**Project kick-off: three-jaw long-stroke pneumatic gripper**

Small machine shops buy robot tooling from our catalogue to load lathes with round blanks. They change blank sizes several times a week and want one set of fingers to cover them. We need a centric three-jaw pneumatic gripper with a long stroke. Plan for 200 a year.

**What it must do**
- Move each jaw 50 mm, at 80 mm/s.
- Work at 6 bar and withstand 8 bar.
- Hold a 9 kg blank by friction alone at 6 bar, on fingers 100 mm long, with threefold safety at a friction coefficient of 0.25.
- Repeat the centre of the blank within 0.2 mm.
- Leave a straight passage of at least 25 mm through the middle, for an ejector or a camera.

**What it must fit**
- A 400 mm circle, with the jaws anywhere in their stroke and hose fittings left out.
- 110 mm from the robot's plate to the finger face.
- 15 kg without fingers.
- Robot plate: three M8 bolts on a 130 mm circle, centred by 12 mm sleeves.
- Our finger blanks: two M6 screws in line with the stroke, 20 mm apart, in 10 mm sleeves; or four M5 screws on 20 x 22 mm.
- Air fittings: G1/8.
- Customers' round 4 mm magnetic switches, to report jaw position.

**Where it works**
Chips and oil mist are everywhere. A customer's fitter must be able to renew whatever keeps the jaws in step, with hand tools and without stripping the air cylinders.

**Cost**
Works cost is to stay under 1,800 euros, with any special tooling spread over the first year's production. Processes and suppliers are open.

The designer's answer:

## What the blank asks of each jaw

Threefold safety needs 9 × 9.81 × 3 / 0.25 = 1,060 N of grip, or 353 N at each fingertip.

A long finger also tilts its jaw, and the guide's friction then takes part of the drive. The fingertip lies 132 mm from the cylinder axis. On ribs 78.5 mm long, the guide's reactions act about 52 mm apart. With an assumed greased friction of 0.13, the drive must give 353 × (1 + 2 × 0.13 × 132/(52 × cos 15°)) = 594 N on 15° flanks.

The worst case for the gears is one jaw blocked at 8 bar while the other two push through them.

## Finding 50 mm of stroke in a flat body

| Question | Option | At the brief's limits | Verdict |
|---|---|---|---|
| Drive | Upright piston, wedge hooks at 30° | 50/tan 30° = 87 mm of piston travel in 110 mm of height | No room for piston and ends |
| Drive | Fixed cylinder behind each jaw | 77 mm cylinder + 84 mm jaw + 50 mm travel = 211 mm | Leaves the 200 mm radius |
| Drive | Jaw is the cylinder, one 40 mm bore | 618 N at 6 bar, in a body 11 mm taller | Fits, but taller and heavier |
| Drive | Jaw is the cylinder, two 29 mm bores | 592 N at 6 bar, 2 N short of the need | Chosen |
| Keeping step | Plate with spiral slots | Slots reach 12.5 + 50 = 62.5 mm radius and meet the M8 holes | Out |
| Keeping step | Three racks, one pinion | 37.5 mm tip radius | Chosen |
| Guide | Six ball rails | Less friction, but six bought rails to shield from chips | Cost aim decides against |
| Guide | Ribs in grooves cut in the body | About 40 per cent of the force lost | Chosen |

Each jaw slides over two fixed pistons on hollow rods, so no hose moves. The lower storey holds the jaws in channels 41.5 mm deep. An 11.5 mm floor carries the air ducts, and a gear room 24.5 mm deep lies above it.

## Two bores in one jaw

Closing area is 2 × π/4 × (29² − 11.93²) = 1,097 mm². At 6 bar, with a tenth lost to the seals, that gives 592 N, just short of the 594 N needed. Bores of 28 mm would give only 544 N. Opening gives 713 N.

The bores stand 31 mm apart, which leaves a 2 mm web. Their chambers are joined in pairs, so the web has equal pressure on both sides. Grinding reliefs of 32 mm overlap and join the closing chambers. A slot in the end cap joins the opening chambers.

At 8 bar the cap's seal area of 1,637 mm² pushes with 1,310 N, or 327 N on each of four M4 screws.

## Ribs that carry the finger

Three ribs on each side run in grooves 7.2 mm deep with 15° flanks. The jaw stays in the channel over its full length at both ends of travel. Closing at 8 bar, with no friction in the guide to relieve it, the fingertip bears up to 789 N in a centred grip. The end reaction of 789 × 132/52 = 2,003 N gives a peak of 2 × 2,003 / (39 × 6 × 5.9) = 2.9 MPa on the flanks. A finger blocked alone also takes the other two jaws' push through its rack, 3,171 N in all when opening. That gives 2 × (3,171 × 132 + 2,114 × 42)/52 / (39 × 6 × 5.9) = 14 MPa. The rack also pulls 36 mm to one side, which adds 2 × 2,114 × 36/52 / (39 × 6 × 5.9 × tan 15°) = 8 MPa. Together they stay far below the 276 MPa yield of 6061-T6. Hardened steel on hard-anodised aluminium suits that, so the body needs no inserted rails.

## Gears that carry only the difference

A carrier on each jaw reaches through the floor and holds a rack. A blocked jaw at 8 bar puts 2 × 1,321 × 0.8 = 2,114 N on its rack.

- **Teeth:** module 1.5 over 12 mm gives 2,114 / (12 × 1.5 × 0.405) = 290 MPa at the root, which calls for 42CrMo4 with hardened teeth.
- **Pinion bearings:** the three rack forces add up to 2,114 × 1.5 = 3.2 kN. The pair of 6808 bearings has a static rating of about 7.5 kN.
- **Idlers:** the teeth push the rack away with 2,114 × tan 20° = 769 N. A roller on two 6901 bearings backs each rack, and an eccentric sets it.
- **Rack screws:** two M6 screws at 14 N m clamp with about 11.7 kN each and hold 3.3 kN at a friction of 0.14.

## Air, switches and dirt

Ports A and B feed two ducts in the floor, then two ring galleries in the hub, then the six rods. The drillings that join ports to ducts start at the top face. The lid has M5 threads over them, which take plugs. The one over A can serve as a hose-free connection. The one over B stays plugged, since a line connected there would bypass the check valve in port B. A third port, plugged as drawn, can blow clean air into the gear room, from where it leaves along the guides. Seals are stock NBR O-rings, which suit oil mist.

The gripper has no wiring of its own. Two slots under the arms take the switches, whose leads leave at the arm's end. Magnets sit in the jaws' flanks in pairs with unlike poles out.

## Pieces for 200 a year

A die or pattern would have to be paid for by few bodies, and the grooves, bores and seats would still need cutting. The cover is cut from sheet, and all other made pieces are machined from stock.

| Piece | Material | Process and what it asks |
|---|---|---|
| Housing | 6061-T6 | Milled from both sides, hard anodised; flanks sawn with the work tilted 15° |
| Lid | 6061-T6 | Milled, faced, anodised |
| End cap | 6061-T6 | Milled from two sides, black anodised |
| Service cover | 6061-T6 | Milled, hard anodised |
| Distance ring | 6061-T6 | Turned |
| Cover | DC01, 1.2 mm | Laser cut, countersunk, painted |
| Hub | 7075-T6 | Milled; rod seats cut square to three flats |
| Piston | 7075-T6 | Turned; both grooves in one chucking |
| Base jaw | 16MnCr5 | Milled, case hardened, ground; reliefs for the wheel |
| Rods | 42CrMo4 | Turned, ground, hard chromed; drilled from both ends |
| Rack | 42CrMo4 | Milled, teeth cut and hardened, back ground |
| Pinion | 42CrMo4 | Turned, hobbed, hardened, seats ground |
| Idler | 42CrMo4 | Turned |
| Carrier | C45 | Milled |
| Rod bush | Phosphor bronze | Turned, pressed in |
| Eccentric, spacer | Stainless 303 | Turned; eccentric also milled |

Bearings, circlips, screws, dowels, magnets, plugs, seals and the check valve are bought.

## Building it and opening it again

1. Screw the service covers into the channel roofs. Fit the rods to the hub and the hub to the housing.
2. Slide each jaw in from its arm's end. Push in the pistons, tighten their nuts and close the cap.
3. Fit pinion, spacers, carriers and racks from above with all jaws at the same stop.
4. Close the jaws on a mandrel, set the backlash and tighten the racks. Fit the idlers and turn each eccentric until its roller touches.
5. Fit lid, cover, plugs and check valve.

For service, the closing line is first emptied by the check valve's hand vent, with no blank left in the jaws. Then the gripper comes off the robot and the lid comes off. Racks, idlers and pinion then lift out.

## Check against the brief

- **Stroke 50 mm:** met, 50 mm between piston stops.
- **80 mm/s:** to be tested. Opening needs 317 cm³/s, or 39 m/s in the narrowest 3.2 mm riser. Outside throttles must set the speed, as the stops have no cushions.
- **9 kg:** missed by this sum. About 352 N reaches the fingertip against 353 N needed, and guide friction above 0.13 would widen the gap. The check valve's spring also holds back part of the 6 bar, and each 0.1 bar costs 6 N at the fingertip. The jaws need larger bores or a guide with less friction, and the grip is then to be tested.
- **8 bar:** to be tested for leaks and strength.
- **Centring 0.2 mm:** to be tested. Backlash alone allows 0.1 mm between two jaws, and guide play adds to it. The 0.06 mm drawn before anodising would tilt a fingertip by 0.06 × 132/78.5 = 0.1 mm and could use up the rest, so grinding must hold the play lower.
- **Passage:** met, 28 mm.
- **400 mm circle:** met, 360 mm; the open jaws end flush with the arms, and the check valve reaches only 145 mm from the centre.
- **Height:** met, 95.5 mm.
- **15 kg:** estimated at 12.5 to 13.3 kg, to be weighed.
- **Robot, finger and air connections:** met, with M8 holes on 130 mm and 12 mm sleeve seats; M6 threads 20 mm apart in 10 mm seats, and M5 on 20 x 22 mm; G1/8 ports.
- **Switches:** at 4 mm they fit the 4.2 mm slots. The field, estimated at 4 mT against 2.5 to 2.8 mT needed, is to be tested.
- **Chips and oil mist:** to be tested. With the jaws closed, 50 mm of each channel lies open at the arm's end, and a wiper for the jaw has still to be worked out.
- **Service:** met with hand tools, as spare pinions and idlers are supplied with their bearings pressed in; the cylinders stay closed. New racks are set as in step 4, on a mandrel that must come with them. Lifting the lid uncovers two small air seals, which must be kept clean.
- **1,800 euros:** not costed. All pieces, and any tooling spread over 200, must be priced before release. The guide cut in the body, stock seals and the absence of dies serve it.

There is no mechanical lock. If the air fails, only the check valve in port B keeps the grip. A falling 9 kg blank can injure someone, so every gripper carries this pilot-operated valve, screwed straight into the port so that no hose lies between it and the cylinders. A hose from a tee at port A, both to be supplied loose and not in the model yet, unlocks it with the opening air, and a hand vent lets trapped air out. Its make is still to be chosen, so the model shows a plain body, 17 mm square and reaching 40 mm from the port. Before release, a test must prove how long the seals then hold the grip. The valve counts toward the 1,800 euros.

design.py (build123d, millimetres) builds the pieces and their assembly, and ends with product, the parts list, where each made piece names the folder of its shop programs. Its other words: bodies: what moves as one, the first standing still; joins: how the copies of a body hold; joints: a tree, each at 0 in the pose drawn; flexible: thin and springy; stops: copies that meet at the end of a range; couples: gears, screws, belts and cables; order: each copy with the way it comes from, and how far; show: about six seconds of the product at work; stands: false if it is held, hung or bolted down; mounted: what a wall, door or bench holds; part_of: the larger machine; yearly: how many are made in a year; spec: the ratings, loads, sizes and flows of such a product; drives: what moves each axis; tools: tool points with their payload. Part 1 of 2:

FILE: design.py
"""Three-jaw long-stroke pneumatic gripper, 50 mm a jaw.

Each base jaw is a twin cylinder that slides over two fixed pistons. Air reaches them through the
hub and the hollow rods. Each jaw carries a rack, and one pinion round the centre bore keeps all
three in step.

The housing's frame: z = 0 is its underside, arm 1 lies along +x, the ports face -x.
Places on a jaw are distances from the gripper's centre with the jaw closed.
"""
from collections import namedtuple
from math import acos, cos, degrees, pi, radians, sin, sqrt, tan

from build123d import *


# A tapped hole: size, pitch, depth of thread, depth of the drill's full diameter.
Tap = namedtuple("Tap", "d pitch depth drilled")
LEAD = 0.5  # lead-in chamfer of bores, seats and shafts
BREAK = 0.3  # chamfer of small holes and edges
POINT = 140  # drill point angle
SEAL_LEAD, SEAL_ANGLE = 0.45, 30  # lead-in of a bore that an O-ring enters
SEAL_LEAD_L = SEAL_LEAD / tan(radians(SEAL_ANGLE))

# Housing
ARMS = (0, 120, 240)
HOLLOWS = (60, 180, 300)
PORT_SIDE = 180
ARM_L, ARM_W, NOSE_W, NOSE_ANGLE = 173, 140, 100, 30
BODY_H, LID_T = 77.5, 7.5
HOLLOW_R = 150
BEVEL_ANGLE = 30
BEVEL_W = (ARM_W - NOSE_W) / 2
BEVEL_H = BEVEL_W / tan(radians(BEVEL_ANGLE))
CHANNEL_W, ROOF_Z = 69, 41.5
HUB_ROOM_D, CENTRE_D = 100, 28
REBATE_W = 78
SENSOR_Y, SENSOR_FROM, SENSOR_DEPTH = 43, 43, 5.5
SENSOR_D, SENSOR_MOUTH = 4.2, 3.2  # C-slot for 4 mm round magnetic switches, which clamp against its lips
SENSOR_Z = SENSOR_DEPTH - SENSOR_D / 2
ENTRY_D, ENTRY_H = 4.3, 6  # the slot's round inner end
SENSOR_SLOTS = ((120, SENSOR_Y), (240, -SENSOR_Y))

# Multi-tooth guide
AXIS_Z = 21.4
RIB_PITCH, FLANK_ANGLE = 8, 15
RIB_Z = [AXIS_Z + k * RIB_PITCH for k in (-1, 0, 1)]
GROOVE_MOUTH, GROOVE_DEPTH = 6, 7.2
FLANK_PLAY, SIDE_GAP = 0.03, 0.3  # before anodising; each jaw is ground to suit its channel
RIB_NECK, RIB_LEAD = 5.4, 1  # the ribs' roots are relieved for grinding, their ends lead in

# Robot side: M8 bolts on PCD 130 with centring sleeves, or on PCD 188
BOLT_D, BOLT_SEAT_Z = 9, 45
INNER_BOLT_R, OUTER_BOLT_R = 65, 94
BOLT_WELL_D, WELL_SEAT_D, WELL_SEAT_H = 14.5, 16, 3
NICHE_W, NICHE_TAP_Z = 18, 14.5  # the same in the two rear hollows
NICHE_TAP, NICHE_SINK = Tap(5, 0.8, 7, 9.5), 0.8
LID_SEAT_D, LID_SEAT_H = 12, 3

# Air: ports G1/8 to ISO 228; A opens, B closes, S purges
PORT_FACE, PORT_Z, SPOT_D = 103, 61.5, 15
PORT_Y = {"A": -16, "B": 16, "S": 41}
PORT_TAP = Tap(9.73, 0.907, 10, 18)
PURGE_TAP = PORT_TAP._replace(depth=11, drilled=30)
PLUG_HEAD_D, PLUG_HEAD_H, PLUG_L, PURGE_SUNK = 11, 2, 8, 1.5
PLUG_KEY, DUCT_KEY = 4.5, 3.35  # hexalobular sockets T25 and T15
VALVE_W, VALVE_L, VALVE_BORE = 17, 40, 5  # check valve in port B, which keeps the grip if the air fails
VALVE_COLLAR_D, VALVE_COLLAR_H = 13, 5  # holds the valve's body clear of the housing
PILOT_D, PILOT_DEPTH, BUTTON_D, BUTTON_H, VALVE_CROSS_Z = 4, 5, 6, 2.5, 13
DUCT_Y, DUCT_Z, DUCT_SPOT_D = 17.3, 45.7, 6.5
DUCT_TAP = Tap(6, 1, 10, 50)
DUCT_D = 4.8  # far half of each duct, cut by a 20 x d deep-hole drill that the near half guides
DROP_D, DROP_X = 4.2, 89  # from each port down to its duct
DROP_SEAT_D = 8
DIRECT_TAP = Tap(5, 0.8, LID_T, LID_T)  # over A a hose-free connection; over B always plugged, or it would bypass the check valve

# Gear room and lid fastening
ROOM_L, ROOM_W, ROOM_R, ROOM_D = 166, 96, 12, 118
FLOOR_Z, TRACK_Z, TRACK_L, TRACK_W = 53, 50, 84, 28
COLUMN_D = 43
SLOT_GAP, POCKET_R = 1, 6
LID_TAP = Tap(5, 0.8, 11, 14)
LID_SCREW_ARM, LID_SCREW_R = (135, 58), 79.5
LID_DOWEL = (110, 59)
DOWEL_D, DOWEL_L, DOWEL_IN, DOWEL_UNDER = 4, 10, 6, 1  # ISO 2338 m6
DOWEL_SLIP, DOWEL_PRESS = 0.03, 0.02

# Cover
COVER_T, COVER_GAP = 1.2, 0.4
NOTCH_W, NOTCH_FROM, NOTCH_R = 42.5, 74.5, 5
COVER_SCREW_R, COVER_HOLE_D, COVER_SINK = 22.5, 5.1, 1
COVER_TAP = Tap(3, 0.5, 8, 10)

# Base jaw
STROKE, OPENED = 50, 6
JAW_FACE = ARM_L - STROKE
JAW_BACK = 38.5
JAW_W = CHANNEL_W - 2 * SIDE_GAP
JAW_Z0, JAW_Z1 = 1.5, 41.2
PAD_L, PAD_W, PAD_H, PAD_CORNER, PAD_FILLET, PAD_EDGE = 44, 34.5, 10.5, 2, 3, 0.5
FINGER_X = (JAW_FACE - 10, JAW_FACE - 30)
SLEEVE_D, SLEEVE_H = 10, 4.5
FINGER_TAP = Tap(6, 1, 9, 10.5)
SMALL_Y, SMALL_TAP = 11, Tap(5, 0.8, 9, 12)
SIDE_X, SIDE_Z, SIDE_TAP = JAW_FACE - 15.5, -5, Tap(3, 0.5, 4, 5.5)
APRON_FROM, APRON_W, APRON_T, APRON_R, APRON_ROOT = 22, 44, 3, 5.5, 10.5  # shuts the cover's notch when open
MAGNET_X, MAGNET_Z, MAGNET_D, MAGNET_H, GLUE_GAP = 55, 6, 6, 3, 0.1
MAGNET_PITCH = 9  # a pair in each flank, unlike poles out: the jaw is their yoke, and their field runs along the sensor slot
QUENCH_R = 0.5  # inside corners at the apron and the cap's step

# Cylinders
BORE_D, BORE_Y = 29, 15.5
CAP_T, SPIGOT_L, OVAL_W, OVAL_DEPTH = 6, 5, 30, 5.2
CAP_SEAT = JAW_FACE - CAP_T
PISTON_L = 12
PISTON_X = CAP_SEAT - SPIGOT_L - PISTON_L
BORE_END = PISTON_X - STROKE
RELIEF_D, RELIEF_W = 32, 3
NECK_D, GLAND_D, BUSH_L, BUSH_PRESS = 14, 16, 5, 0.04
BUSH_D = 12.25  # clear of the rod: the ribs guide the jaw, the bush keeps the seal in
SEAL_CORD, SEAL_GROOVE = 2.5, 3.3
STATIC_CORD, STATIC_W, STATIC_H = 1.5, 2, 1.15

# Piston: only its guide ring and seal touch the bore. It has play on the rod, and centres itself before the nut is tightened
PISTON_D, PISTON_BORE = 28.4, 8.4
SEAL_Z, SEAL_ROOT_D, SEAL_BORE = 4.8, 24.8, 24.5
BAND_Z, BAND_W, BAND_T, BAND_PLAY = 9.2, 2.5, 1.55, 0.05  # groove for stock guide strip, 2.5 x 1.55
BAND_ROOT_D = BORE_D - 2 * BAND_T
DISH_D, BACK_DISH, NUT_DISH = 20, 2, 4
VENT_W, VENT_H = 5, 1.5
TIP_CORD, TIP_SEAT_D, TIP_SEAT_H, SEAT_LEAD = 2, 11.2, 2.6, 0.2  # under the washer, so that the rod's whole shoulder bears

# Rods: a collar in a bored seat of the hub centres and squares each
ROD_D, ROD_TAPER = 11.93, 1.2  # 12 f7 once plated
ROD_BORE, INLET_D, INLET_L, ROD_CROSS_D = 4.2, 6, 56, 3  # drilled through, from both ends
COLLAR_D, COLLAR_H, COLLAR_PLAY = 18, 3, 0.03
STUD_D, STUD_PITCH, STUD_L, STUD_PLAIN = 10, 1, 10, 1.3
STUD_END = COLLAR_H + STUD_L
TIP_D, TIP_L, TIP_PLAIN = 8, 15, 6.5
TIP_TAP = Tap(5, 0.8, 7, TIP_L)  # for the closing rod's plug
ROD_FLATS, ROD_FLATS_L = 10, 5.5  # for a spanner, where the seal never runs
STUD_CORD, STUD_SEAT_D, STUD_SEAT_H = 1, 11.6, 1.4

# End cap
CAP_W, CAP_BELOW, CAP_ABOVE, CAP_GAP, CAP_EDGE = 67, 18, 19.6, 0.1, 1.5
CAP_SCREW_Y, CAP_SCREW_Z, CAP_WELL_H = 27, 14.2, 4.1
CAP_TAP = Tap(4, 0.7, 9.5, 12)
PULLER_AT, PULLER_TAP = (0, 12.5), Tap(4, 0.7, 4.5, 5.6)  # takes one of the cap's screws to draw it off its seal
STEP_Z = AXIS_Z - CAP_BELOW - CAP_GAP
SPIGOT_PLAY, CROSSWAY_W, CROSSWAY_H = 0.1, 17, 6

# Hub
HUB_D, HUB_FLAT = 99.6, 38
HUB_H = ROOF_Z - COVER_T
ROD_L = PISTON_X + BACK_DISH - HUB_FLAT
ROD_TIP = ROD_L + TIP_L
ROD_CROSS_Z = ROD_L - BACK_DISH - LEAD
ROD_TAP = Tap(STUD_D, STUD_PITCH, 14.5, 18.5)
GALLERY_R = {"A": 20.75, "B": 28.75}
GALLERY_W, GALLERY_H, FEED_D = 3.5, 3, 3.2
GALLERY_RINGS = (32, 48, 64)
GALLERY_SEAL_R = [(bore + STATIC_CORD) / 2 for bore in GALLERY_RINGS]
ROD_Y = {"A": BORE_Y, "B": -BORE_Y}
FEED_Y = {"A": BORE_Y, "B": -19}  # both come down beyond the rod's thread
HUB_SCREW, HUB_DOWEL, HUB_GRIP = (41.5, 9), (41.5, -9), 27
APRON_GAP = 0.8
FLOOR_TAP = Tap(5, 0.8, FLOOR_Z - ROOF_Z, FLOOR_Z - ROOF_Z)

# Pinion and racks, basic rack ISO 53
MODULE, PINION_TEETH, PRESSURE_ANGLE, BACKLASH = 1.5, 48, 20, 0.05
TOOTH_PITCH, DEDENDUM, ROOT_FILLET = pi * MODULE, 1.25 * MODULE, 0.2 * MODULE
PITCH_R = PINION_TEETH * MODULE / 2
MESH_Z = 63.5
MESHES = [a + 90 for a in ARMS]
MAIN_BORE, MAIN_D, MAIN_W, MAIN_RACE_D = 40, 52, 7, 44  # 6808, on the column, h6
MAIN_SEAT_D = MAIN_D - 0.02  # N6; one bearing from each side against the pinion's web
WEB_D, WEB_T, PINION_LEAD = 49, 4.5, 1
PINION_H = 2 * MAIN_W + WEB_T
PINION_Z = MESH_Z - PINION_H / 2
DISTANCE_BORE = 40.2  # one distance ring lies between the bearings, one between them and the lid
RACK_W, RACK_H, RACK_NOSE, SADDLE_H = 12, 12, 72, 3
SADDLE_PLAY = 0.15  # the notch finds the right tooth; the screws hold the rack where it is set
RACK_GAPS = [(k + 0.5) * TOOTH_PITCH for k in range(-12, 4)]
RACK_TAIL = RACK_GAPS[0]
RACK_FACE = PITCH_R - MODULE
RACK_BACK = RACK_FACE + RACK_W
RACK_Z = MESH_Z - RACK_H / 2

# Idlers: each rolls on a rack's back and holds it in mesh
IDLER_D, WHEEL_H = 28, 20
IDLER_R = RACK_BACK + IDLER_D / 2
BEARING_BORE, BEARING_D, BEARING_W, RACE_D = 12, 24, 6, 15.8  # 6901, on h6 journals
BEARING_Z = MESH_Z - BEARING_W
BEARING_TOP = MESH_Z + BEARING_W
WHEEL_Z = MESH_Z - WHEEL_H / 2
SHOULDER_D = 21
WHEEL_SEAT_D = BEARING_D - 0.01  # M7, since the outer rings turn; a shoulder and a circlip locate them
CLIP_D, CLIP_T, CLIP_GROOVE, CLIP_W, CLIP_LUG, CLIP_EYE = 25.2, 1.2, 1.3, 2.6, 4.4, 2  # DIN 472, 24

# Service covers in the channel roofs: the gears are greased through them, with the jaws closed
FLANGE_X, FLANGE_D, FLANGE_T, FLANGE_PLAY, FLANGE_SCREW_R = 141, 45, 5, 0.2, 17.5
FLANGE_FLAT, FLANGE_ANGLES, SERVICE_D = 17, (0, 130, 230), 25  # the flat clears the closed jaw
FLANGE_TAP = Tap(3, 0.5, FLOOR_Z - ROOF_Z - FLANGE_T, FLOOR_Z - ROOF_Z - FLANGE_T)

# Eccentric: the idler's journal stands off a pivot that is let into the floor
THROW, PIVOT_D, PIVOT_L, PIVOT_PLAY = 1, 9, 3, 0.06
ECCENTRIC_HEAD, ECCENTRIC_WEB, ECCENTRIC_FLATS = 7.5, 2.5, 14
CLAMP_GAP = 0.3  # journal and pivot end short, so that the screw squeezes inner rings and spacer
ECCENTRIC_L = BEARING_TOP - FLOOR_Z - CLAMP_GAP
SPACER_BORE, SPACER_D, SPACER_NECK, SPACER_FOOT = 12.1, 21, 15.5, 2.5

# Carrier: its foot is dowelled and screwed to the jaw, and its saddle stands in a notch in the rack
CARRIER_FRONT = 65
CARRIER_L, CARRIER_X = CARRIER_FRONT - JAW_BACK, (CARRIER_FRONT + JAW_BACK) / 2
FOOT_RIGHT, FOOT_LEFT, FOOT_TOP = -14, 33, 50.5
FOOT_CORNER, FOOT_ANGLE = 13, 30  # cut off, so that the slot in the roof clears an air duct
FOOT_SCREWS, FOOT_DOWELS = [(44.5, -8), (44.5, 18), (59, 0)], [(44.5, 5), (59, 27)]
FOOT_TAP = Tap(6, 1, 8.2, 9.7)
FOOT_DOWEL_D, FOOT_DOWEL_H = 6, DOWEL_L - DOWEL_IN + LEAD
BRIDGE_Y, BRIDGE_TOP = 24, 57  # the next rack's tail passes over it
SADDLE_Z = RACK_Z + SADDLE_H
RACK_SCREW_X, RACK_TAP = 7, Tap(6, 1, SADDLE_Z - FOOT_TOP, SADDLE_Z - FOOT_TOP)

# Screws: size: (head diameter, head height, key), clearance holes and counterbores
CAP_HEAD = {3: (5.5, 3, 2.8), 4: (7, 4, 3), 5: (8.5, 5, 4), 6: (10, 6, 5)}
SUNK_HEAD = {3: (6.72, 1.86, 2), 5: (11.2, 3.1, 3)}
CLEAR = {3: 3.4, 4: 4.5, 5: 5.5, 6: 6.6}
WELL = {3: 6.5, 4: 8, 5: 9.5}
FLANGE_WELL_H, FLANGE_SCREW_L = 3.3, 8
NUT_FLATS, NUT_H = 13, 6.8
WASHER_BORE, WASHER_D, WASHER_T = 8.4, 16, 1.6


def turned(point, angle):
    """A point (x, y), turned about the gripper's centre."""
    c, s = cos(radians(angle)), sin(radians(angle))
    return (point[0] * c - point[1] * s, point[0] * s + point[1] * c)


def around(points, angles):
    return [turned(p, a) for a in angles for p in points]


INNER_BOLTS = around([(INNER_BOLT_R, 0)], HOLLOWS)
OUTER_BOLTS = around([(OUTER_BOLT_R, 0)], HOLLOWS)
LID_SCREWS = around([LID_SCREW_ARM, (LID_SCREW_ARM[0], -LID_SCREW_ARM[1])], ARMS) + around([(LID_SCREW_R, 0)], HOLLOWS)
LID_DOWELS = around([LID_DOWEL], ARMS[:2])
HUB_SCREWS = around([HUB_SCREW], HOLLOWS)
HUB_DOWELS = around([HUB_DOWEL], HOLLOWS[::2])
COVER_SCREWS = around([(COVER_SCREW_R, 0)], HOLLOWS)
IDLERS = around([(IDLER_R, 0)], MESHES)
IDLER_SCREWS = around([(IDLER_R, -THROW)], MESHES)
FLANGES = around([(FLANGE_X, 0)], ARMS)
FLANGE_HOLES = around([(FLANGE_SCREW_R, 0)], FLANGE_ANGLES)
FLANGE_SCREWS = around([(FLANGE_X + x, y) for x, y in FLANGE_HOLES], ARMS)
DUCTS = {"A": -DUCT_Y, "B": DUCT_Y}
DROPS = [(-DROP_X, y) for y in DUCTS.values()]
RISERS = {k: (-sqrt(GALLERY_R[k] ** 2 - y ** 2), y) for k, y in DUCTS.items()}
FEEDS = {k: (sqrt(GALLERY_R[k] ** 2 - y ** 2), y) for k, y in FEED_Y.items()}
CAP_SCREWS = [(i * CAP_SCREW_Y, k * CAP_SCREW_Z) for i in (-1, 1) for k in (-1, 1)]
RACK_SCREWS = [(CARRIER_X + i * RACK_SCREW_X, RACK_FACE + RACK_W / 2) for i in (-1, 1)]


# Sketches and cutters that several pieces share

def spun(profile):
    """The solid that a closed profile of (radius, z) sweeps about z."""
    with BuildPart() as solid:
        with BuildSketch(Plane.XZ):
            Polygon(*profile, align=None)
        revolve(axis=Axis.Z)
    return solid.part


def point_length(d):
    return d / 2 / tan(radians(POINT / 2))


def tap_drill(tap):
    return round(tap.d - tap.pitch, 1)


def drilled(d, depth):
    """A drilled hole from z = 0 downward, with its point."""
    return spun([(0, 0), (d / 2, 0), (d / 2, -depth), (0, -depth - point_length(d))])


def tapped(tap):
    """A blind thread from z = 0 downward, and the core hole under it."""
    core = tap_drill(tap)
    return spun([(0, 0), (tap.d / 2, 0), (tap.d / 2, -tap.depth), (core / 2, -tap.depth),
                 (core / 2, -tap.drilled), (0, -tap.drilled - point_length(core))])


def seat(d, depth, lead=BREAK):
    """A flat-bottomed seat from z = 0 downward, with a lead-in."""
    return spun([(0, 0), (d / 2 + lead, 0), (d / 2, -lead), (d / 2, -depth), (0, -depth)])


def countersink(d, lead=BREAK):
    """The chamfer round a hole's mouth at z = 0."""
    return spun([(0, 0), (d / 2 + lead, 0), (d / 2 - lead, -2 * lead), (0, -2 * lead)])


def dowel_hole(d=DOWEL_D - DOWEL_PRESS, depth=DOWEL_IN):
    """A blind reamed hole from z = 0 downward, and the drilled hole under it."""
    return seat(d, depth) + drilled(round(d - 0.1, 1), depth + DOWEL_UNDER)


def from_above(points, z):
    return [Pos(x, y, z) for x, y in points]


def from_below(points, z):
    return [Pos(x, y, z) * Rot(180, 0, 0) for x, y in points]


def from_side(angle, out, across, z):
    """A place on an upright face that looks toward angle; its z points out of the metal."""
    return Rot(0, 0, angle) * Pos(out, across, z) * Rot(0, 90, 0)


def cut(cutter, places):
    with Locations(*places):
        add(cutter, mode=Mode.SUBTRACT)


def star(length, width, hollow_r=0, tip_r=0, centre_d=0):
    """Three arms, with rounded hollows, rounded tips or a disc in the middle."""
    with BuildSketch() as shape:
        with PolarLocations(length / 2, len(ARMS)):
            Rectangle(length, width)
        if hollow_r:
            fillet(shape.vertices().sort_by_distance((0, 0, 0))[:3], hollow_r)
        if tip_r:
            fillet(shape.vertices().sort_by_distance((0, 0, 0))[-6:], tip_r)
        if centre_d:
            Circle(centre_d / 2)
    return shape.sketch


def outline():
    """Housing and lid from above."""
    nose_l = BEVEL_W / tan(radians(NOSE_ANGLE))
    with BuildSketch() as shape:
        add(star(ARM_L, ARM_W, hollow_r=HOLLOW_R))
        for side in (1, -1):
            corner = [(ARM_L, side * NOSE_W / 2), (ARM_L, side * ARM_W / 2), (ARM_L - nose_l, side * ARM_W / 2)]
            with PolarLocations(0, len(ARMS)):
                Polygon(*corner[::side], align=None, mode=Mode.SUBTRACT)
    return shape.sketch


def rib_half(y, play=0):
    """Half the height of a guide groove at y from the arm's middle, less play."""
    return GROOVE_MOUTH / 2 - (y - CHANNEL_W / 2) * tan(radians(FLANK_ANGLE)) - play


def guide_section(z0, z1, flank):
    """A ribbed section (y, z) from z0 to z1; flank lists (y, half height) from a rib's root to its tip."""
    side = [(flank[0][0], z0)]
    for z in RIB_Z:
        side += [(y, z - half) for y, half in flank] + [(y, z + half) for y, half in reversed(flank)]
    side.append((flank[0][0], z1))
    return side + [(-y, z) for y, z in reversed(side)]


GROOVE_FLANK = [(y, rib_half(y)) for y in (CHANNEL_W / 2, CHANNEL_W / 2 + GROOVE_DEPTH)]
RIB_TIP = JAW_W / 2 + GROOVE_DEPTH
RIB_KNEE = CHANNEL_W / 2 + ((GROOVE_MOUTH - RIB_NECK) / 2 - FLANK_PLAY) / tan(radians(FLANK_ANGLE))
RIB_FLANK = [(JAW_W / 2, RIB_NECK / 2), (RIB_KNEE, RIB_NECK / 2), (RIB_TIP, rib_half(RIB_TIP, FLANK_PLAY))]


def rack_gap():
    """One gap of a rack, about x = 0 and open toward -y."""
    side = [((TOOTH_PITCH + BACKLASH) / 4 - depth * tan(radians(PRESSURE_ANGLE)), PITCH_R + depth) for depth in (-DEDENDUM, DEDENDUM)]
    with BuildSketch() as gap:
        Polygon(*side, *[(-x, y) for x, y in reversed(side)], align=None)
        fillet(gap.vertices().group_by(Axis.Y)[-1], ROOT_FILLET)
    return gap.sketch


def pinion_gap():
    """One gap of the pinion, between two involutes about +x."""
    def involute(r):
        angle = acos(PITCH_R * cos(radians(PRESSURE_ANGLE)) / r)
        return tan(angle) - angle

    radii = [PITCH_R + k * DEDENDUM / 2 for k in range(-2, 3)]
    half = (TOOTH_PITCH + BACKLASH) / 4 / PITCH_R - involute(PITCH_R)
    left, right = ([turned((r, 0), side * degrees(half + involute(r))) for r in radii] for side in (1, -1))
    with BuildSketch() as gap:
        with BuildLine():
            Spline(*right)
            Line(right[-1], left[-1])
            Spline(*reversed(left))
            Line(left[0], right[0])
        make_face()
        fillet(gap.vertices().group_by(Axis.X)[0], ROOT_FILLET)
    return gap.sketch


# Made pieces

def gear_room():
    with BuildSketch() as shape:
        add(star(ROOM_L, ROOM_W, tip_r=ROOM_R, centre_d=ROOM_D))
        Circle(COLUMN_D / 2, mode=Mode.SUBTRACT)
    return shape.sketch


def track():
    """The lower floor over which a carrier's bridge runs."""
    with BuildSketch() as shape:
        with Locations((CARRIER_X + STROKE / 2, (ROOM_W - TRACK_W) / 2)):
            RectangleRounded(TRACK_L, TRACK_W, POCKET_R)
    return shape.sketch


def foot_plan(travel=0):
    """A carrier's foot from above, or the area that it sweeps."""
    corner = [(JAW_BACK + FOOT_CORNER * tan(radians(FOOT_ANGLE)), FOOT_LEFT), (JAW_BACK, FOOT_LEFT - FOOT_CORNER)]
    with BuildSketch() as shape:
        Polygon((JAW_BACK, FOOT_RIGHT), (CARRIER_FRONT + travel, FOOT_RIGHT), (CARRIER_FRONT + travel, FOOT_LEFT), *corner, align=None)
        fillet(shape.vertices(), POCKET_R - SLOT_GAP)
    return shape.sketch


def carrier_slot():
    with BuildSketch() as shape:
        add(foot_plan(STROKE))
        offset(amount=SLOT_GAP)
    return shape.sketch


def flange_outline(play=0):
    """A service cover, or its seat, about its own centre."""
    with BuildSketch() as shape:
        Circle((FLANGE_D - play) / 2)
        split(bisect_by=Plane.YZ.offset(play / 2 - FLANGE_FLAT))
        fillet(shape.vertices().group_by(Axis.X)[0], POCKET_R - play / 2)
    return shape.sketch


def make_housing():
    with BuildPart() as housing:
        # Star with a bevel under its flanks and tapered noses
        extrude(star(ARM_L, ARM_W, hollow_r=HOLLOW_R), BODY_H)
        underside = housing.faces().sort_by(Axis.Z)[0]
        flanks = underside.edges().sort_by_distance((0, 0, 0))[:-3]
        chamfer(flanks, BEVEL_W, BEVEL_H, reference=underside)
        extrude(outline(), BODY_H, mode=Mode.INTERSECT)

        # Jaw channels, room for the hub, rebate for the cover
        for angle in ARMS:
            with BuildSketch(Plane.YZ.rotated((0, 0, angle))):
                Polygon(*guide_section(0, ROOF_Z, GROOVE_FLANK), align=None)
            extrude(amount=ARM_L, mode=Mode.SUBTRACT)
        with BuildSketch():
            Circle(HUB_ROOM_D / 2)
        extrude(amount=ROOF_Z, mode=Mode.SUBTRACT)
        extrude(star(ARM_L, REBATE_W), COVER_T, mode=Mode.SUBTRACT)

        # Gear room round the centre column, whose journal carries the pinion
        with BuildSketch(Plane.XY.offset(FLOOR_Z)):
            add(gear_room())
        extrude(amount=BODY_H - FLOOR_Z, mode=Mode.SUBTRACT)
        journal = MAIN_BORE / 2
        add(spun([(journal, PINION_Z), (PITCH_R, PINION_Z), (PITCH_R, BODY_H), (journal - LEAD, BODY_H), (journal, BODY_H - LEAD)]),
            mode=Mode.SUBTRACT)
        Hole(CENTRE_D / 2)

        # Tracks and slots for the carriers
        with BuildSketch(Plane.XY.offset(TRACK_Z)):
            with PolarLocations(0, len(ARMS)):
                add(track())
        extrude(amount=FLOOR_Z - TRACK_Z, mode=Mode.SUBTRACT)
        with BuildSketch(Plane.XY.offset(ROOF_Z)):
            with PolarLocations(0, len(ARMS)):
                add(carrier_slot())
        extrude(amount=FLOOR_Z - ROOF_Z, mode=Mode.SUBTRACT)

        # Seats of the service covers and eccentrics; threads and dowel holes for them, the hub and the lid
        with BuildSketch(Plane.XY.offset(ROOF_Z)):
            with PolarLocations(FLANGE_X, len(ARMS)):
                add(flange_outline())
        extrude(amount=FLANGE_T, mode=Mode.SUBTRACT)
        cut(seat(PIVOT_D, PIVOT_L), from_above(IDLER_SCREWS, FLOOR_Z))
        with BuildSketch(Plane.XY.offset(ROOF_Z)):
            for d, points in ((SERVICE_D, FLANGES), (FLANGE_TAP.d, FLANGE_SCREWS),
                              (FLOOR_TAP.d, HUB_SCREWS + IDLER_SCREWS), (DOWEL_D + DOWEL_SLIP, HUB_DOWELS)):
                with Locations(*points):
                    Circle(d / 2)
        extrude(amount=FLOOR_Z - ROOF_Z, mode=Mode.SUBTRACT)
        cut(tapped(LID_TAP), from_above(LID_SCREWS, BODY_H))
        cut(dowel_hole(), from_above(LID_DOWELS, BODY_H))

        # Mounting bolts: three in wells, three in niches
        with Locations(*INNER_BOLTS, *OUTER_BOLTS):
            Hole(BOLT_D / 2)
        with BuildSketch():
            with Locations(*INNER_BOLTS):
                Circle(BOLT_WELL_D / 2)
            with PolarLocations(OUTER_BOLT_R + NICHE_W / 2, len(HOLLOWS), HOLLOWS[0]):
                SlotCenterToCenter(NICHE_W, NICHE_W)
        extrude(amount=BOLT_SEAT_Z, mode=Mode.SUBTRACT)
        cut(seat(WELL_SEAT_D, WELL_SEAT_H), from_below(INNER_BOLTS, 0))
        cut(countersink(BOLT_WELL_D), from_below(INNER_BOLTS, WELL_SEAT_H))
        cut(countersink(BOLT_D), from_below(OUTER_BOLTS, BOLT_SEAT_Z))
        cut(tapped(NICHE_TAP), niche_places())
        cut(countersink(NICHE_TAP.d, NICHE_SINK), niche_places())

        # Sensor slots
        for angle, y in SENSOR_SLOTS:
            cut(sensor_slot(), [Rot(0, 0, angle) * Pos(SENSOR_FROM, y, 0)])

        # Ports, drops, ducts and risers to the hub's galleries
        mouths = [(y, PORT_Z, SPOT_D, PURGE_TAP if port == "S" else PORT_TAP) for port, y in PORT_Y.items()]
        mouths += [(y, DUCT_Z, DUCT_SPOT_D, DUCT_TAP) for y in DUCTS.values()]
        for y, z, spot_d, tap in mouths:
            with Locations(port_place(y, z)):
                Cylinder(spot_d / 2, SPOT_D, align=(Align.CENTER, Align.CENTER, Align.MIN), mode=Mode.SUBTRACT)
            cut(tapped(tap), [port_place(y, z)])
        cut(countersink(PURGE_TAP.d, LEAD), [port_place(PORT_Y["S"], PORT_Z)])
        for x, y in RISERS.values():
            cut(drilled(DUCT_D, PORT_FACE + x), [port_place(y, DUCT_Z)])
        cut(drilled(FEED_D, DUCT_Z - ROOF_Z), from_below(RISERS.values(), ROOF_Z))
        cut(drilled(DROP_D, BODY_H - DUCT_Z), from_above(DROPS, BODY_H))
        with Locations(*from_above(DROPS, BODY_H)):
            Hole(DROP_SEAT_D / 2, STATIC_H)
    return housing.part


def niche_places():
    return [from_side(a, OUTER_BOLT_R - NICHE_W / 2 + LEAD, 0, NICHE_TAP_Z) for a in HOLLOWS]


def port_place(y, z, sunk=0):
    return from_side(PORT_SIDE, PORT_FACE - sunk, -y, z)


def sensor_slot():
    """A C-slot that starts at the origin and runs out along +x; its lips lean like the guide's flanks."""
    y, z = turned((SENSOR_D / 2, 0), -FLANK_ANGLE)
    lip = (y - SENSOR_MOUTH / 2) / tan(radians(FLANK_ANGLE))
    side = [(SENSOR_MOUTH / 2, 0), (SENSOR_MOUTH / 2, SENSOR_Z + z - lip), (y, SENSOR_Z + z)]
    with BuildPart() as slot:
        with BuildSketch(Plane.YZ):
            with BuildLine():
                lips = Polyline(*[(-y, z) for y, z in reversed(side)], *side)
                ThreePointArc(lips @ 1, (0, SENSOR_DEPTH), lips @ 0)
            make_face()
        extrude(amount=ARM_L - SENSOR_FROM)
        Cylinder(ENTRY_D / 2, ENTRY_H, align=(Align.CENTER, Align.CENTER, Align.MIN))
    return slot.part


def make_lid():
    with BuildPart() as lid:
        extrude(outline(), LID_T)
        Hole(CENTRE_D / 2)
        with Locations(*INNER_BOLTS, *OUTER_BOLTS):
            Hole(BOLT_D / 2)
        cut(seat(LID_SEAT_D, LID_SEAT_H), from_above(INNER_BOLTS, LID_T))
        with Locations(*from_above(LID_SCREWS, LID_T)):
            CounterSinkHole(CLEAR[5] / 2, SUNK_HEAD[5][0] / 2 + BREAK, counter_sink_angle=90)
        with Locations(*LID_DOWELS):
            Hole((DOWEL_D + DOWEL_SLIP) / 2)
        with Locations(*DROPS):
            Hole(DIRECT_TAP.d / 2)
    return lid.part


def cover_outline():
    with BuildSketch() as shape:
        add(star(JAW_FACE, REBATE_W - 2 * COVER_GAP, centre_d=HUB_ROOM_D - 2 * COVER_GAP))
        with PolarLocations(JAW_FACE, len(ARMS)):
            RectangleRounded(2 * (JAW_FACE - NOTCH_FROM), NOTCH_W, NOTCH_R, mode=Mode.SUBTRACT)
    return shape.sketch


def make_cover():
    with BuildPart() as cover:
        extrude(cover_outline(), COVER_T)
        Hole(CENTRE_D / 2)
        with Locations(*from_below(COVER_SCREWS, 0)):
            CounterSinkHole(COVER_HOLE_D / 2, SUNK_HEAD[3][0] / 2, counter_sink_angle=90)
    return cover.part


def hub_outline():
    with BuildSketch() as shape:
        Circle(HUB_D / 2)
        RegularPolygon(HUB_FLAT, 3, major_radius=False, rotation=HOLLOWS[0], mode=Mode.INTERSECT)
    return shape.sketch


def apron():
    """The outline of a jaw's apron, with a length of the jaw's sole."""
    with BuildSketch() as shape:
        for x, width in ((APRON_FROM, APRON_W), (JAW_BACK, JAW_W)):
            with Locations((x, 0)):
                Rectangle(CARRIER_X - x, width, align=(Align.MIN, Align.CENTER))
        fillet(shape.vertices().group_by(Axis.X)[1].sort_by(Axis.Y)[1:3], APRON_ROOT)
        fillet(shape.vertices().group_by(Axis.X)[0], APRON_R)
    return shape.sketch


def apron_room():
    with BuildSketch() as shape:
        add(apron())
        offset(amount=APRON_GAP)
    return shape.sketch


def make_hub():
    """Holds the six rods and feeds them from two ring galleries; z as in the housing."""
    with BuildPart() as hub:
        with BuildSketch(Plane.XY.offset(COVER_T)):
            add(hub_outline())
        extrude(amount=HUB_H)
        chamfer(hub.edges().group_by(Axis.Z)[-1], LEAD)
        Hole(CENTRE_D / 2)
        with BuildSketch():
            with PolarLocations(0, len(ARMS)):
                add(apron_room())
        extrude(amount=JAW_Z0 + APRON_T + APRON_GAP, mode=Mode.SUBTRACT)

        # Galleries between three O-ring grooves
        grooves = [(r, GALLERY_W, GALLERY_H) for r in GALLERY_R.values()]
        grooves += [(r, STATIC_W, STATIC_H) for r in GALLERY_SEAL_R]
        for r, width, depth in grooves:
            with BuildSketch(Plane.XY.offset(ROOF_Z)):
                Circle(r + width / 2)
                Circle(r - width / 2, mode=Mode.SUBTRACT)
            extrude(amount=-depth, mode=Mode.SUBTRACT)

        # Seats and threads of the rods, each drilled through to its gallery
        for line, (x, y) in FEEDS.items():
            places = [from_side(a, HUB_FLAT, ROD_Y[line], AXIS_Z) for a in ARMS]
            cut(seat(COLLAR_D, COLLAR_H), places)
            cut(seat(STUD_SEAT_D, STUD_SEAT_H, SEAT_LEAD), [p * Pos(0, 0, -COLLAR_H) for p in places])
            cut(tapped(ROD_TAP), places)
            if line == "A":
                cut(drilled(ROD_BORE, HUB_FLAT - x + GALLERY_W / 2), places)
            cut(drilled(FEED_D, ROOF_Z - AXIS_Z), from_above(around([(x, y)], ARMS), ROOF_Z))

        with Locations(*from_below(HUB_SCREWS, COVER_T)):
            CounterBoreHole(CLEAR[5] / 2, WELL[5] / 2, HUB_H - HUB_GRIP)
        cut(dowel_hole(), from_above(HUB_DOWELS, ROOF_Z))
        cut(tapped(COVER_TAP), from_below(COVER_SCREWS, COVER_T))
        cut(seat(COVER_TAP.d, 2, lead=COVER_SINK), from_below(COVER_SCREWS, COVER_T))
    return hub.part


def pad_outline():
    with BuildSketch() as shape:
        with Locations((JAW_FACE - PAD_L / 2, 0)):
            Rectangle(PAD_L, PAD_W)
        fillet(shape.vertices().group_by(Axis.X)[0], PAD_CORNER)
    return shape.sketch


def rib_plan():
    """The jaw from above, over its ribs."""
    with BuildSketch() as shape:
        with Locations((JAW_BACK, 0)):
            Rectangle(JAW_FACE - JAW_BACK, 2 * RIB_TIP, align=(Align.MIN, Align.CENTER))
        chamfer(shape.vertices().group_by(Axis.X)[0], RIB_LEAD)
    return shape.sketch


def make_base_jaw():
    """Drawn closed, with the gripper's centre as its origin."""
    with BuildPart() as jaw:
        with BuildSketch(Plane.YZ.offset(JAW_BACK)):
            Polygon(*guide_section(JAW_Z0, JAW_Z1, RIB_FLANK), align=None)
        extrude(amount=JAW_FACE - JAW_BACK)
        extrude(rib_plan(), JAW_Z1, mode=Mode.INTERSECT)

        # Finger pad
        with BuildSketch(Plane.XY.offset(-PAD_H)):
            add(pad_outline())
        extrude(amount=PAD_H + JAW_Z0)
        root = jaw.edges().filter_by_position(Axis.Z, JAW_Z0 - 0.1, JAW_Z0 + 0.1)
        root = root.filter_by_position(Axis.X, JAW_FACE - PAD_L - 0.1, JAW_FACE - 1)
        fillet(root.filter_by_position(Axis.Y, -PAD_W / 2 - 0.1, PAD_W / 2 + 0.1), PAD_FILLET)
        with BuildSketch(Plane.XY.offset(-PAD_H)):
            with Locations((JAW_FACE, PAD_W / 2), (JAW_FACE, -PAD_W / 2)):
                RegularPolygon(PAD_EDGE, 4)
        extrude(amount=PAD_H + JAW_Z0 - PAD_FILLET, mode=Mode.SUBTRACT)
        fingers = [(x, 0) for x in FINGER_X]
        small = from_below([(x, y) for x in FINGER_X for y in (-SMALL_Y, SMALL_Y)], -PAD_H)
        cut(seat(SLEEVE_D, SLEEVE_H), from_below(fingers, -PAD_H))
        cut(tapped(FINGER_TAP), from_below(fingers, SLEEVE_H - PAD_H))
        for tap, places in ((SMALL_TAP, small), (SIDE_TAP, pad_sides())):
            cut(tapped(tap), places)
            cut(countersink(tap.d), places)

        # Apron behind the body, step for the end cap in front of it
        with BuildSketch(Plane.XY.offset(JAW_Z0)):
            add(apron())
        extrude(amount=APRON_T + QUENCH_R)
        with BuildSketch(Plane.XZ):
            for x, z, side in ((JAW_BACK, JAW_Z0 + APRON_T, Align.MAX), (CAP_SEAT, STEP_Z, Align.MIN)):
                with Locations((x, z)):
                    RectangleRounded(JAW_BACK, JAW_Z1, QUENCH_R, align=(side, Align.MIN))
        extrude(amount=JAW_W, both=True, mode=Mode.SUBTRACT)

        # Oval seat and threads for the end cap
        mouth = Plane((CAP_SEAT, 0, AXIS_Z), x_dir=(0, 1, 0), z_dir=(1, 0, 0))
        with BuildSketch(mouth):
            SlotCenterToCenter(2 * BORE_Y, OVAL_W)
        extrude(amount=-OVAL_DEPTH, mode=Mode.SUBTRACT)
        cap_face = jaw.faces().filter_by(Axis.X).filter_by_position(Axis.X, CAP_SEAT - 0.1, CAP_SEAT + 0.1)[0]
        chamfer(cap_face.inner_wires()[0].edges(), SEAL_LEAD, SEAL_LEAD_L, reference=cap_face)
        cut(tapped(CAP_TAP), [from_side(0, CAP_SEAT, y, AXIS_Z + z) for y, z in CAP_SCREWS])

        # Cylinder bores; their reliefs overlap and join the two closing chambers
        gland = JAW_BACK + BUSH_L + SEAL_GROOVE
        top = CAP_SEAT - OVAL_DEPTH
        cylinder = spun([(0, JAW_BACK), (GLAND_D / 2 + LEAD, JAW_BACK), (GLAND_D / 2, JAW_BACK + LEAD),
                         (GLAND_D / 2, gland), (NECK_D / 2, gland), (NECK_D / 2, BORE_END),
                         (RELIEF_D / 2, BORE_END), (RELIEF_D / 2, BORE_END + RELIEF_W),
                         (BORE_D / 2, BORE_END + RELIEF_W), (BORE_D / 2, top - SEAL_LEAD_L), (BORE_D / 2 + SEAL_LEAD, top), (0, top)])
        cut(cylinder, [from_side(0, 0, y, AXIS_Z) for y in ROD_Y.values()])

        # Threads and dowel holes for the carrier, pockets of the magnets
        cut(tapped(FOOT_TAP), from_above(FOOT_SCREWS, JAW_Z1))
        cut(dowel_hole(FOOT_DOWEL_D + DOWEL_SLIP, FOOT_DOWEL_H), from_above(FOOT_DOWELS, JAW_Z1))
        with Locations(*magnet_places()):
            Hole((MAGNET_D + GLUE_GAP) / 2, MAGNET_H + GLUE_GAP)
    return jaw.part


def pad_sides():
    return [from_side(90 * s, PAD_W / 2, -s * SIDE_X, SIDE_Z) for s in (1, -1)]


def magnet_places(sunk=0):
    pair = [MAGNET_X + k * MAGNET_PITCH / 2 for k in (-1, 1)]
    return [from_side(90 * s, JAW_W / 2 - sunk, -s * x, MAGNET_Z) for s in (1, -1) for x in pair]


def cap_outline():
    with BuildSketch() as shape:
        with Locations((0, -CAP_BELOW)):
            Rectangle(CAP_W, CAP_BELOW + CAP_ABOVE, align=(Align.CENTER, Align.MIN))
    return shape.sketch


def cap_wells():
    """Wells for the screw heads; the lower two run out at the cap's edge."""
    with BuildSketch() as shape:
        for x, y in CAP_SCREWS:
            if y > 0:
                with Locations((x, y)):
                    Circle(WELL[4] / 2)
            else:
                with Locations((x, y - WELL[4] / 2)):
                    SlotCenterToCenter(WELL[4], WELL[4], rotation=90)
    return shape.sketch


def make_end_cap():
    """z = 0 is the face that lies on the jaw; the spigot points to -z."""
    width = OVAL_W - SPIGOT_PLAY
    with BuildPart() as cap:
        extrude(cap_outline(), CAP_T)
        chamfer(cap.edges().filter_by(Axis.Y).group_by(Axis.Z)[-1], CAP_EDGE)
        chamfer(cap.edges().filter_by(Axis.X).group_by(Axis.Y)[0], QUENCH_R)
        with BuildSketch():
            SlotCenterToCenter(2 * BORE_Y, width)
        extrude(amount=-SPIGOT_L)
        chamfer(cap.edges().group_by(Axis.Z)[0], BREAK)
        with BuildSketch(Plane.XY.offset(-SPIGOT_L / 2)):
            SlotCenterToCenter(2 * BORE_Y, OVAL_W)
            SlotCenterToCenter(2 * BORE_Y, width - 2 * STATIC_H, mode=Mode.SUBTRACT)
        extrude(amount=STATIC_W / 2, both=True, mode=Mode.SUBTRACT)
        # Joins the two opening chambers, and takes the piston nuts when the jaw is closed
        with BuildSketch(Plane.XY.offset(-SPIGOT_L)):
            SlotCenterToCenter(2 * BORE_Y, CROSSWAY_W)
        extrude(amount=CROSSWAY_H, mode=Mode.SUBTRACT)
        with BuildSketch(Plane.XY.offset(CAP_T)):
            add(cap_wells())
        extrude(amount=-CAP_WELL_H, mode=Mode.SUBTRACT)
        with Locations(*CAP_SCREWS):
            Hole(CLEAR[4] / 2)
        cut(tapped(PULLER_TAP), from_above([PULLER_AT], CAP_T))
    return cap.part


def rod_blank():
    """z = 0 is the collar's outer face, flush with the hub."""
    r, collar, stud, tip = ROD_D / 2, (COLLAR_D - COLLAR_PLAY) / 2, STUD_D / 2, TIP_D / 2
    with BuildPart() as rod:
        with BuildSketch(Plane.XZ):
            Polygon((0, -STUD_END), (stud - LEAD, -STUD_END), (stud, LEAD - STUD_END), (stud, -COLLAR_H),
                    (collar - BREAK, -COLLAR_H), (collar, BREAK - COLLAR_H), (collar, 0), (r, 0),
                    (r, ROD_L - ROD_TAPER), (r - BREAK, ROD_L), (tip, ROD_L), (tip, ROD_TIP - LEAD),
                    (tip - LEAD, ROD_TIP), (0, ROD_TIP), align=None)
        revolve(axis=Axis.Z)
        cut(drilled(INLET_D, INLET_L), from_below([(0, 0)], -STUD_END))
        Hole(ROD_BORE / 2)
        with BuildSketch():
            Rectangle(2 * ROD_D, ROD_D)
            Rectangle(ROD_FLATS, ROD_D, mode=Mode.SUBTRACT)
        extrude(amount=ROD_FLATS_L, mode=Mode.SUBTRACT)
    return rod.part


def make_opening_rod():
    """Air leaves at the tip, beyond the piston."""
    return rod_blank()


def make_closing_rod():
    """Plugged at the tip; air leaves by a cross hole behind the piston."""
    with BuildPart() as rod:
        add(rod_blank())
        cut(tapped(TIP_TAP), from_above([(0, 0)], ROD_TIP))
        with Locations(from_side(0, 0, 0, ROD_CROSS_Z)):
            Hole(ROD_CROSS_D / 2)
    return rod.part


def make_piston():
    """z = 0 is the side toward the hub."""
    with BuildPart() as piston:
        with BuildSketch():
            Circle(PISTON_D / 2)
        extrude(amount=PISTON_L)
        chamfer(piston.edges().filter_by(GeomType.CIRCLE), LEAD)
        for z, root_d, width in ((SEAL_Z, SEAL_ROOT_D, SEAL_GROOVE), (BAND_Z, BAND_ROOT_D, BAND_W)):
            with BuildSketch(Plane.XY.offset(z)):
                Circle(BORE_D / 2)
                Circle(root_d / 2, mode=Mode.SUBTRACT)
            extrude(amount=width / 2, both=True, mode=Mode.SUBTRACT)
        Hole(PISTON_BORE / 2)
        Hole(DISH_D / 2, BACK_DISH)
        with Locations((0, 0, PISTON_L)):
            Hole(DISH_D / 2, NUT_DISH)
        cut(seat(TIP_SEAT_D, TIP_SEAT_H, SEAT_LEAD), [Pos(0, 0, PISTON_L - NUT_DISH)])
        # Lets air past the rim while it lies on the bottom of the bore
        Box(2 * PISTON_D, VENT_W, 2 * VENT_H, mode=Mode.SUBTRACT)
    return piston.part


def make_rod_bush():
    with BuildPart() as bush:
        with BuildSketch():
            Circle((GLAND_D + BUSH_PRESS) / 2)
            Circle(BUSH_D / 2, mode=Mode.SUBTRACT)
        extrude(amount=BUSH_L)
        chamfer(bush.edges().group_by(Axis.Z)[-1], BREAK)
    return bush.part


def bridge_plan(y):
    """The carrier from above, from y out to the rack's back."""
    with BuildSketch() as shape:
        with Locations((CARRIER_X, y)):
            Rectangle(CARRIER_L, RACK_BACK - y, align=(Align.CENTER, Align.MIN))
    return shape.sketch


def make_carrier():
    """In the jaw's frame. Reaches through the channel's roof and out over the track."""
    with BuildPart() as carrier:
        with BuildSketch(Plane.XY.offset(JAW_Z1)):
            add(foot_plan())
        extrude(amount=FOOT_TOP - JAW_Z1)
        for y, top in ((BRIDGE_Y, BRIDGE_TOP), (RACK_FACE, SADDLE_Z)):
            with BuildSketch(Plane.XY.offset(FOOT_TOP)):
                add(bridge_plan(y))
            extrude(amount=top - FOOT_TOP)
        chamfer(carrier.edges().group_by(Axis.Z)[-1], LEAD)
        with Locations(*from_above(FOOT_SCREWS, FOOT_TOP)):
            Hole(CLEAR[6] / 2)
        with Locations(*from_above(RACK_SCREWS, SADDLE_Z)):
            Hole(RACK_TAP.d / 2)
        cut(dowel_hole(FOOT_DOWEL_D - DOWEL_PRESS), from_below(FOOT_DOWELS, JAW_Z1))
    return carrier.part


def make_rack():
    """In the jaw's frame; the teeth look toward -y."""
    with BuildPart() as rack:
        with BuildSketch(Plane.XY.offset(RACK_Z)):
            with Locations((RACK_TAIL, RACK_FACE)):
                Rectangle(RACK_NOSE - RACK_TAIL, RACK_W, align=Align.MIN)
            with Locations(*[(x, 0) for x in RACK_GAPS]):
                add(rack_gap(), mode=Mode.SUBTRACT)
        extrude(amount=RACK_H)
        with Locations((CARRIER_X, PITCH_R, RACK_Z)):
            Box(CARRIER_L + SADDLE_PLAY, 2 * RACK_W, 2 * SADDLE_H, mode=Mode.SUBTRACT)
        with Locations(*from_above(RACK_SCREWS, MESH_Z)):
            Hole(CLEAR[6] / 2)
    return rack.part


def make_pinion():
    with BuildPart() as pinion:
        with BuildSketch():
            Circle(PITCH_R + MODULE)
        extrude(amount=PINION_H)
        chamfer(pinion.edges().group_by(Axis.Z)[-1], PINION_LEAD)
        Hole(WEB_D / 2)
        cut(seat(MAIN_SEAT_D, MAIN_W, LEAD), from_above([(0, 0)], PINION_H) + from_below([(0, 0)], 0))
        with BuildSketch():
            with PolarLocations(0, PINION_TEETH):
                add(pinion_gap())
        extrude(amount=PINION_H, mode=Mode.SUBTRACT)
    return pinion.part


def make_distance_ring():
    return make_ring(DISTANCE_BORE, COLUMN_D, WEB_T)


def make_service_cover():
    with BuildPart() as cover:
        extrude(flange_outline(FLANGE_PLAY), FLANGE_T)
        chamfer(cover.edges().group_by(Axis.Z)[-1], LEAD)
        with Locations(*from_below(FLANGE_HOLES, 0)):
            CounterBoreHole(CLEAR[3] / 2, WELL[3] / 2, FLANGE_WELL_H)
    return cover.part


def wheel_bore():
    """Seat for two bearings between a shoulder and a circlip."""
    r, clip = WHEEL_SEAT_D / 2, BEARING_Z - WHEEL_Z
    return spun([(0, 0), (r + LEAD, 0), (r, LEAD), (r, clip - CLIP_GROOVE), (CLIP_D / 2, clip - CLIP_GROOVE),
                 (CLIP_D / 2, clip), (r, clip), (r, clip + 2 * BEARING_W), (SHOULDER_D / 2, clip + 2 * BEARING_W),
                 (SHOULDER_D / 2, WHEEL_H), (0, WHEEL_H)])


def make_idler():
    with BuildPart() as idler:
        with BuildSketch():
            Circle(IDLER_D / 2)
        extrude(amount=WHEEL_H)
        chamfer(idler.edges().group_by(Axis.Z)[-1], LEAD)
        add(wheel_bore(), mode=Mode.SUBTRACT)
    return idler.part


def eccentric_hexagon():
    with BuildSketch() as shape:
        RegularPolygon(ECCENTRIC_FLATS / 2, 6, major_radius=False, rotation=90)
    return shape.sketch


def make_eccentric():
    """z = 0 is the underside of the head. A ring spanner turns and holds it while its screw is tightened."""
    with BuildPart() as eccentric:
        with BuildSketch(Plane.XY.offset(-ECCENTRIC_L)):
            Circle(BEARING_BORE / 2)
        extrude(amount=ECCENTRIC_L)
        chamfer(eccentric.edges().group_by(Axis.Z)[0], BREAK)
        with BuildSketch(Plane.XY.offset(-ECCENTRIC_L)):
            with Locations((0, -THROW)):
                Circle((PIVOT_D - PIVOT_PLAY) / 2)
        extrude(amount=-PIVOT_L)
        chamfer(eccentric.edges().group_by(Axis.Z)[0], BREAK)
        with BuildSketch():
            Circle(RACE_D / 2)
        extrude(amount=ECCENTRIC_WEB)
        with BuildSketch():
            Circle(RACE_D / 2)
            add(eccentric_hexagon(), mode=Mode.INTERSECT)
        extrude(amount=ECCENTRIC_HEAD)
        with Locations((0, -THROW, ECCENTRIC_HEAD)):
            CounterBoreHole(CLEAR[5] / 2, WELL[5] / 2, ECCENTRIC_HEAD - ECCENTRIC_WEB)
    return eccentric.part


def make_spacer():
    """Its wide foot keeps the idler upright; its neck bears on the inner ring only."""
    with BuildPart() as spacer:
        for d, height in ((SPACER_D, SPACER_FOOT), (SPACER_NECK, BEARING_Z - FLOOR_Z)):
            with BuildSketch():
                Circle(d / 2)
            extrude(amount=height)
        Hole(SPACER_BORE / 2)
    return spacer.part


# Bought pieces

def hexagon(key):
    with BuildSketch() as shape:
        RegularPolygon(key / 2, 6, major_radius=False)
    return shape.sketch


def hexalobe(key):
    with BuildSketch() as shape:
        Circle(key / 2)
        with PolarLocations(0.55 * key, 6):
            Circle(0.19 * key, mode=Mode.SUBTRACT)
    return shape.sketch


def socket_screw(profile, top, key, depth, socket=hexagon):
    with BuildPart() as screw:
        add(spun(profile))
        with BuildSketch(Plane.XY.offset(top)):
            add(socket(key))
        extrude(amount=-depth, mode=Mode.SUBTRACT)
    return screw.part


def shank(d, length):
    return [(d / 2, 0.1 * d - length), (0.4 * d, -length), (0, -length)]

def make_cap_screw(d, length, socket=hexagon):
    head, high, key = CAP_HEAD[d]
    crown = [(0, high), (0.45 * head, high), (head / 2, 0.9 * high), (head / 2, 0), (d / 2, 0)]
    return socket_screw(crown + shank(d, length), high, key, 0.55 * high, socket)


def make_sunk_screw(d, length):
    head, high, key = SUNK_HEAD[d]
    return socket_screw([(0, 0), (head / 2, 0), (d / 2, -high)] + shank(d, length), 0, key, 0.7 * high)


def make_grub_screw(d, length, key, socket=hexagon):
    return socket_screw([(0, 0), (d / 2, 0)] + shank(d, length), 0, key, 0.4 * length, socket)


def make_port_plug():
    r = PLUG_HEAD_D / 2
    crown = [(0, PLUG_HEAD_H), (r - BREAK, PLUG_HEAD_H), (r, PLUG_HEAD_H - BREAK), (r, 0), (PORT_TAP.d / 2, 0)]
    return socket_screw(crown + shank(PORT_TAP.d, PLUG_L), PLUG_HEAD_H, PLUG_KEY, PLUG_HEAD_H + LEAD, hexalobe)


def make_check_valve():
    """A plain form, drawn shut. z = 0 lies on the port's face; the closing hose enters at the far end.

    The pilot hose enters on the side toward port A, and the hand vent's button looks toward the fingers.
    """
    r = VALVE_COLLAR_D / 2
    with BuildPart() as valve:
        add(spun([(0, VALVE_COLLAR_H), (r, VALVE_COLLAR_H), (r, 0), (PORT_TAP.d / 2, 0)] + shank(PORT_TAP.d, PLUG_L)))
        with Locations((0, 0, VALVE_COLLAR_H)):
            Box(VALVE_W, VALVE_W, VALVE_L - VALVE_COLLAR_H, align=(Align.CENTER, Align.CENTER, Align.MIN))
        with Locations(from_side(0, VALVE_W / 2, 0, VALVE_CROSS_Z)):
            Cylinder(BUTTON_D / 2, BUTTON_H, align=(Align.CENTER, Align.CENTER, Align.MIN))
        cut(tapped(PORT_TAP), from_above([(0, 0)], VALVE_L))
        cut(drilled(VALVE_BORE, PLUG_L + VALVE_COLLAR_H - 1), from_below([(0, 0)], -PLUG_L))
        cut(drilled(PILOT_D, PILOT_DEPTH), [from_side(90, VALVE_W / 2, 0, VALVE_CROSS_Z)])
    return valve.part


def make_nut():
    with BuildPart() as nut:
        with BuildSketch():
            RegularPolygon(NUT_FLATS / 2, 6, major_radius=False)
            Circle(TIP_D / 2, mode=Mode.SUBTRACT)
        extrude(amount=NUT_H)
    return nut.part


def make_pin(d, length):
    with BuildPart() as pin:
        Cylinder(d / 2, length, align=(Align.CENTER, Align.CENTER, Align.MIN))
        chamfer(pin.edges().filter_by(GeomType.CIRCLE), BREAK)
    return pin.part


def make_ring(bore, outside, width):
    with BuildPart() as ring:
        with BuildSketch():
            Circle(outside / 2)
            Circle(bore / 2, mode=Mode.SUBTRACT)
        extrude(amount=width)
    return ring.part


def make_guide_ring():
    """Cut through at one place, so that it springs into its groove."""
    with BuildPart() as ring:
        with BuildSketch():
            Circle((BORE_D - BAND_PLAY) / 2)
            Circle(BAND_ROOT_D / 2, mode=Mode.SUBTRACT)
            Rectangle(BORE_D, BAND_T, align=(Align.MIN, Align.CENTER), mode=Mode.SUBTRACT)
        extrude(amount=BAND_W / 2 - BAND_PLAY, both=True)
    return ring.part


def make_circlip():
    eyes = around([((CLIP_D - CLIP_LUG) / 2, 0)], (-25, 25))
    with BuildPart() as clip:
        with BuildSketch():
            Circle(CLIP_D / 2)
            Circle(CLIP_D / 2 - CLIP_W, mode=Mode.SUBTRACT)
            Polygon((0, 0), *[(2 * x, 2 * y) for x, y in eyes], align=None, mode=Mode.SUBTRACT)
            with Locations(*eyes):
                Circle((CLIP_LUG - BREAK) / 2)
                Circle(CLIP_EYE / 2, mode=Mode.SUBTRACT)
        extrude(amount=CLIP_T)
    return clip.part


def make_o_ring(bore, cord):
    with BuildPart() as ring:
        Torus((bore + cord) / 2, cord / 2)
    return ring.part


def make_cap_seal():
    """An O-ring as it lies round the cap's oval spigot."""
    with BuildSketch() as path:
        SlotCenterToCenter(2 * BORE_Y, OVAL_W - SPIGOT_PLAY / 2 - STATIC_H)
    wire = path.wire()
    with BuildPart() as ring:
        with BuildSketch(Plane(wire @ 0, z_dir=wire % 0)):
            Circle(STATIC_CORD / 2)
        sweep(path=wire)
    return ring.part


# The gripper hangs jaws down, with the ports toward -y
HEADING = 90
HANG = Pos(0, 0, PAD_H) * Rot(0, 0, HEADING)

if __name__ == "__main__":
    arms = [HANG * Rot(0, 0, a) for a in ARMS]
    jaws = [arm * Pos(OPENED, 0, 0) for arm in arms]
    caps = [jaw * Plane((CAP_SEAT, 0, AXIS_Z), x_dir=(0, 1, 0), z_dir=(1, 0, 0)).location for jaw in jaws]
    idlers = [HANG * Pos(*p) * Rot(0, 0, a) for p, a in zip(IDLERS, MESHES)]
    bearings = [idler * Pos(0, 0, BEARING_Z + k * BEARING_W) for idler in idlers for k in (0, 1)]
    main_bearings = [Pos(0, 0, PINION_Z + k * (MAIN_W + WEB_T)) for k in (0, 1)]
    dish = PISTON_X + PISTON_L - NUT_DISH

    def on_jaws(points, z):
        return [jaw * place for jaw in jaws for place in from_above(points, z)]

    def on_rods(frames, x, lines="AB"):
        return [frame * from_side(0, x, ROD_Y[k], AXIS_Z) for frame in frames for k in lines]

    def copies(piece, places):
        return [place * piece for place in places]

    def fixed(piece, places):
        return [HANG * place * piece for place in places]

    assembly = Compound(children=[
        HANG * make_housing(),  # Housing-1
        HANG * Pos(0, 0, BODY_H) * make_lid(),  # Lid-1
        HANG * make_cover(),  # Cover-1
        HANG * make_hub(),  # Hub-1
        *copies(make_base_jaw(), jaws),  # Base jaw
        *copies(make_end_cap(), caps),  # End cap
        *copies(make_opening_rod(), on_rods(arms, HUB_FLAT, "A")),  # Opening rod
        *copies(make_closing_rod(), on_rods(arms, HUB_FLAT, "B")),  # Closing rod
        *copies(make_piston(), on_rods(arms, PISTON_X)),  # Piston
        *copies(make_rod_bush(), on_rods(jaws, JAW_BACK)),  # Rod bush
        *copies(make_carrier(), jaws),  # Carrier
        *copies(make_rack(), jaws),  # Rack
        HANG * Pos(0, 0, PINION_Z) * Rot(0, 0, -degrees(OPENED / PITCH_R)) * make_pinion(),  # Pinion-1
        *fixed(make_distance_ring(), [p * Pos(0, 0, MAIN_W) for p in main_bearings]),  # Distance ring
        *copies(make_service_cover(), [arm * Pos(FLANGE_X, 0, ROOF_Z) for arm in arms]),  # Service cover
        *copies(make_idler(), [p * Pos(0, 0, WHEEL_Z) for p in idlers]),  # Idler
        *copies(make_eccentric(), [p * Pos(0, 0, BEARING_TOP) for p in idlers]),  # Eccentric
        *copies(make_spacer(), [p * Pos(0, 0, FLOOR_Z) for p in idlers]),  # Spacer
        *fixed(make_ring(MAIN_BORE, MAIN_RACE_D, MAIN_W), main_bearings),  # Main inner ring
        *fixed(make_ring(MAIN_RACE_D + 0.4, MAIN_D, MAIN_W), main_bearings),  # Main outer ring
        *copies(make_ring(BEARING_BORE, RACE_D, BEARING_W), bearings),  # Inner ring
        *copies(make_ring(RACE_D + 0.4, BEARING_D, BEARING_W), bearings),  # Outer ring
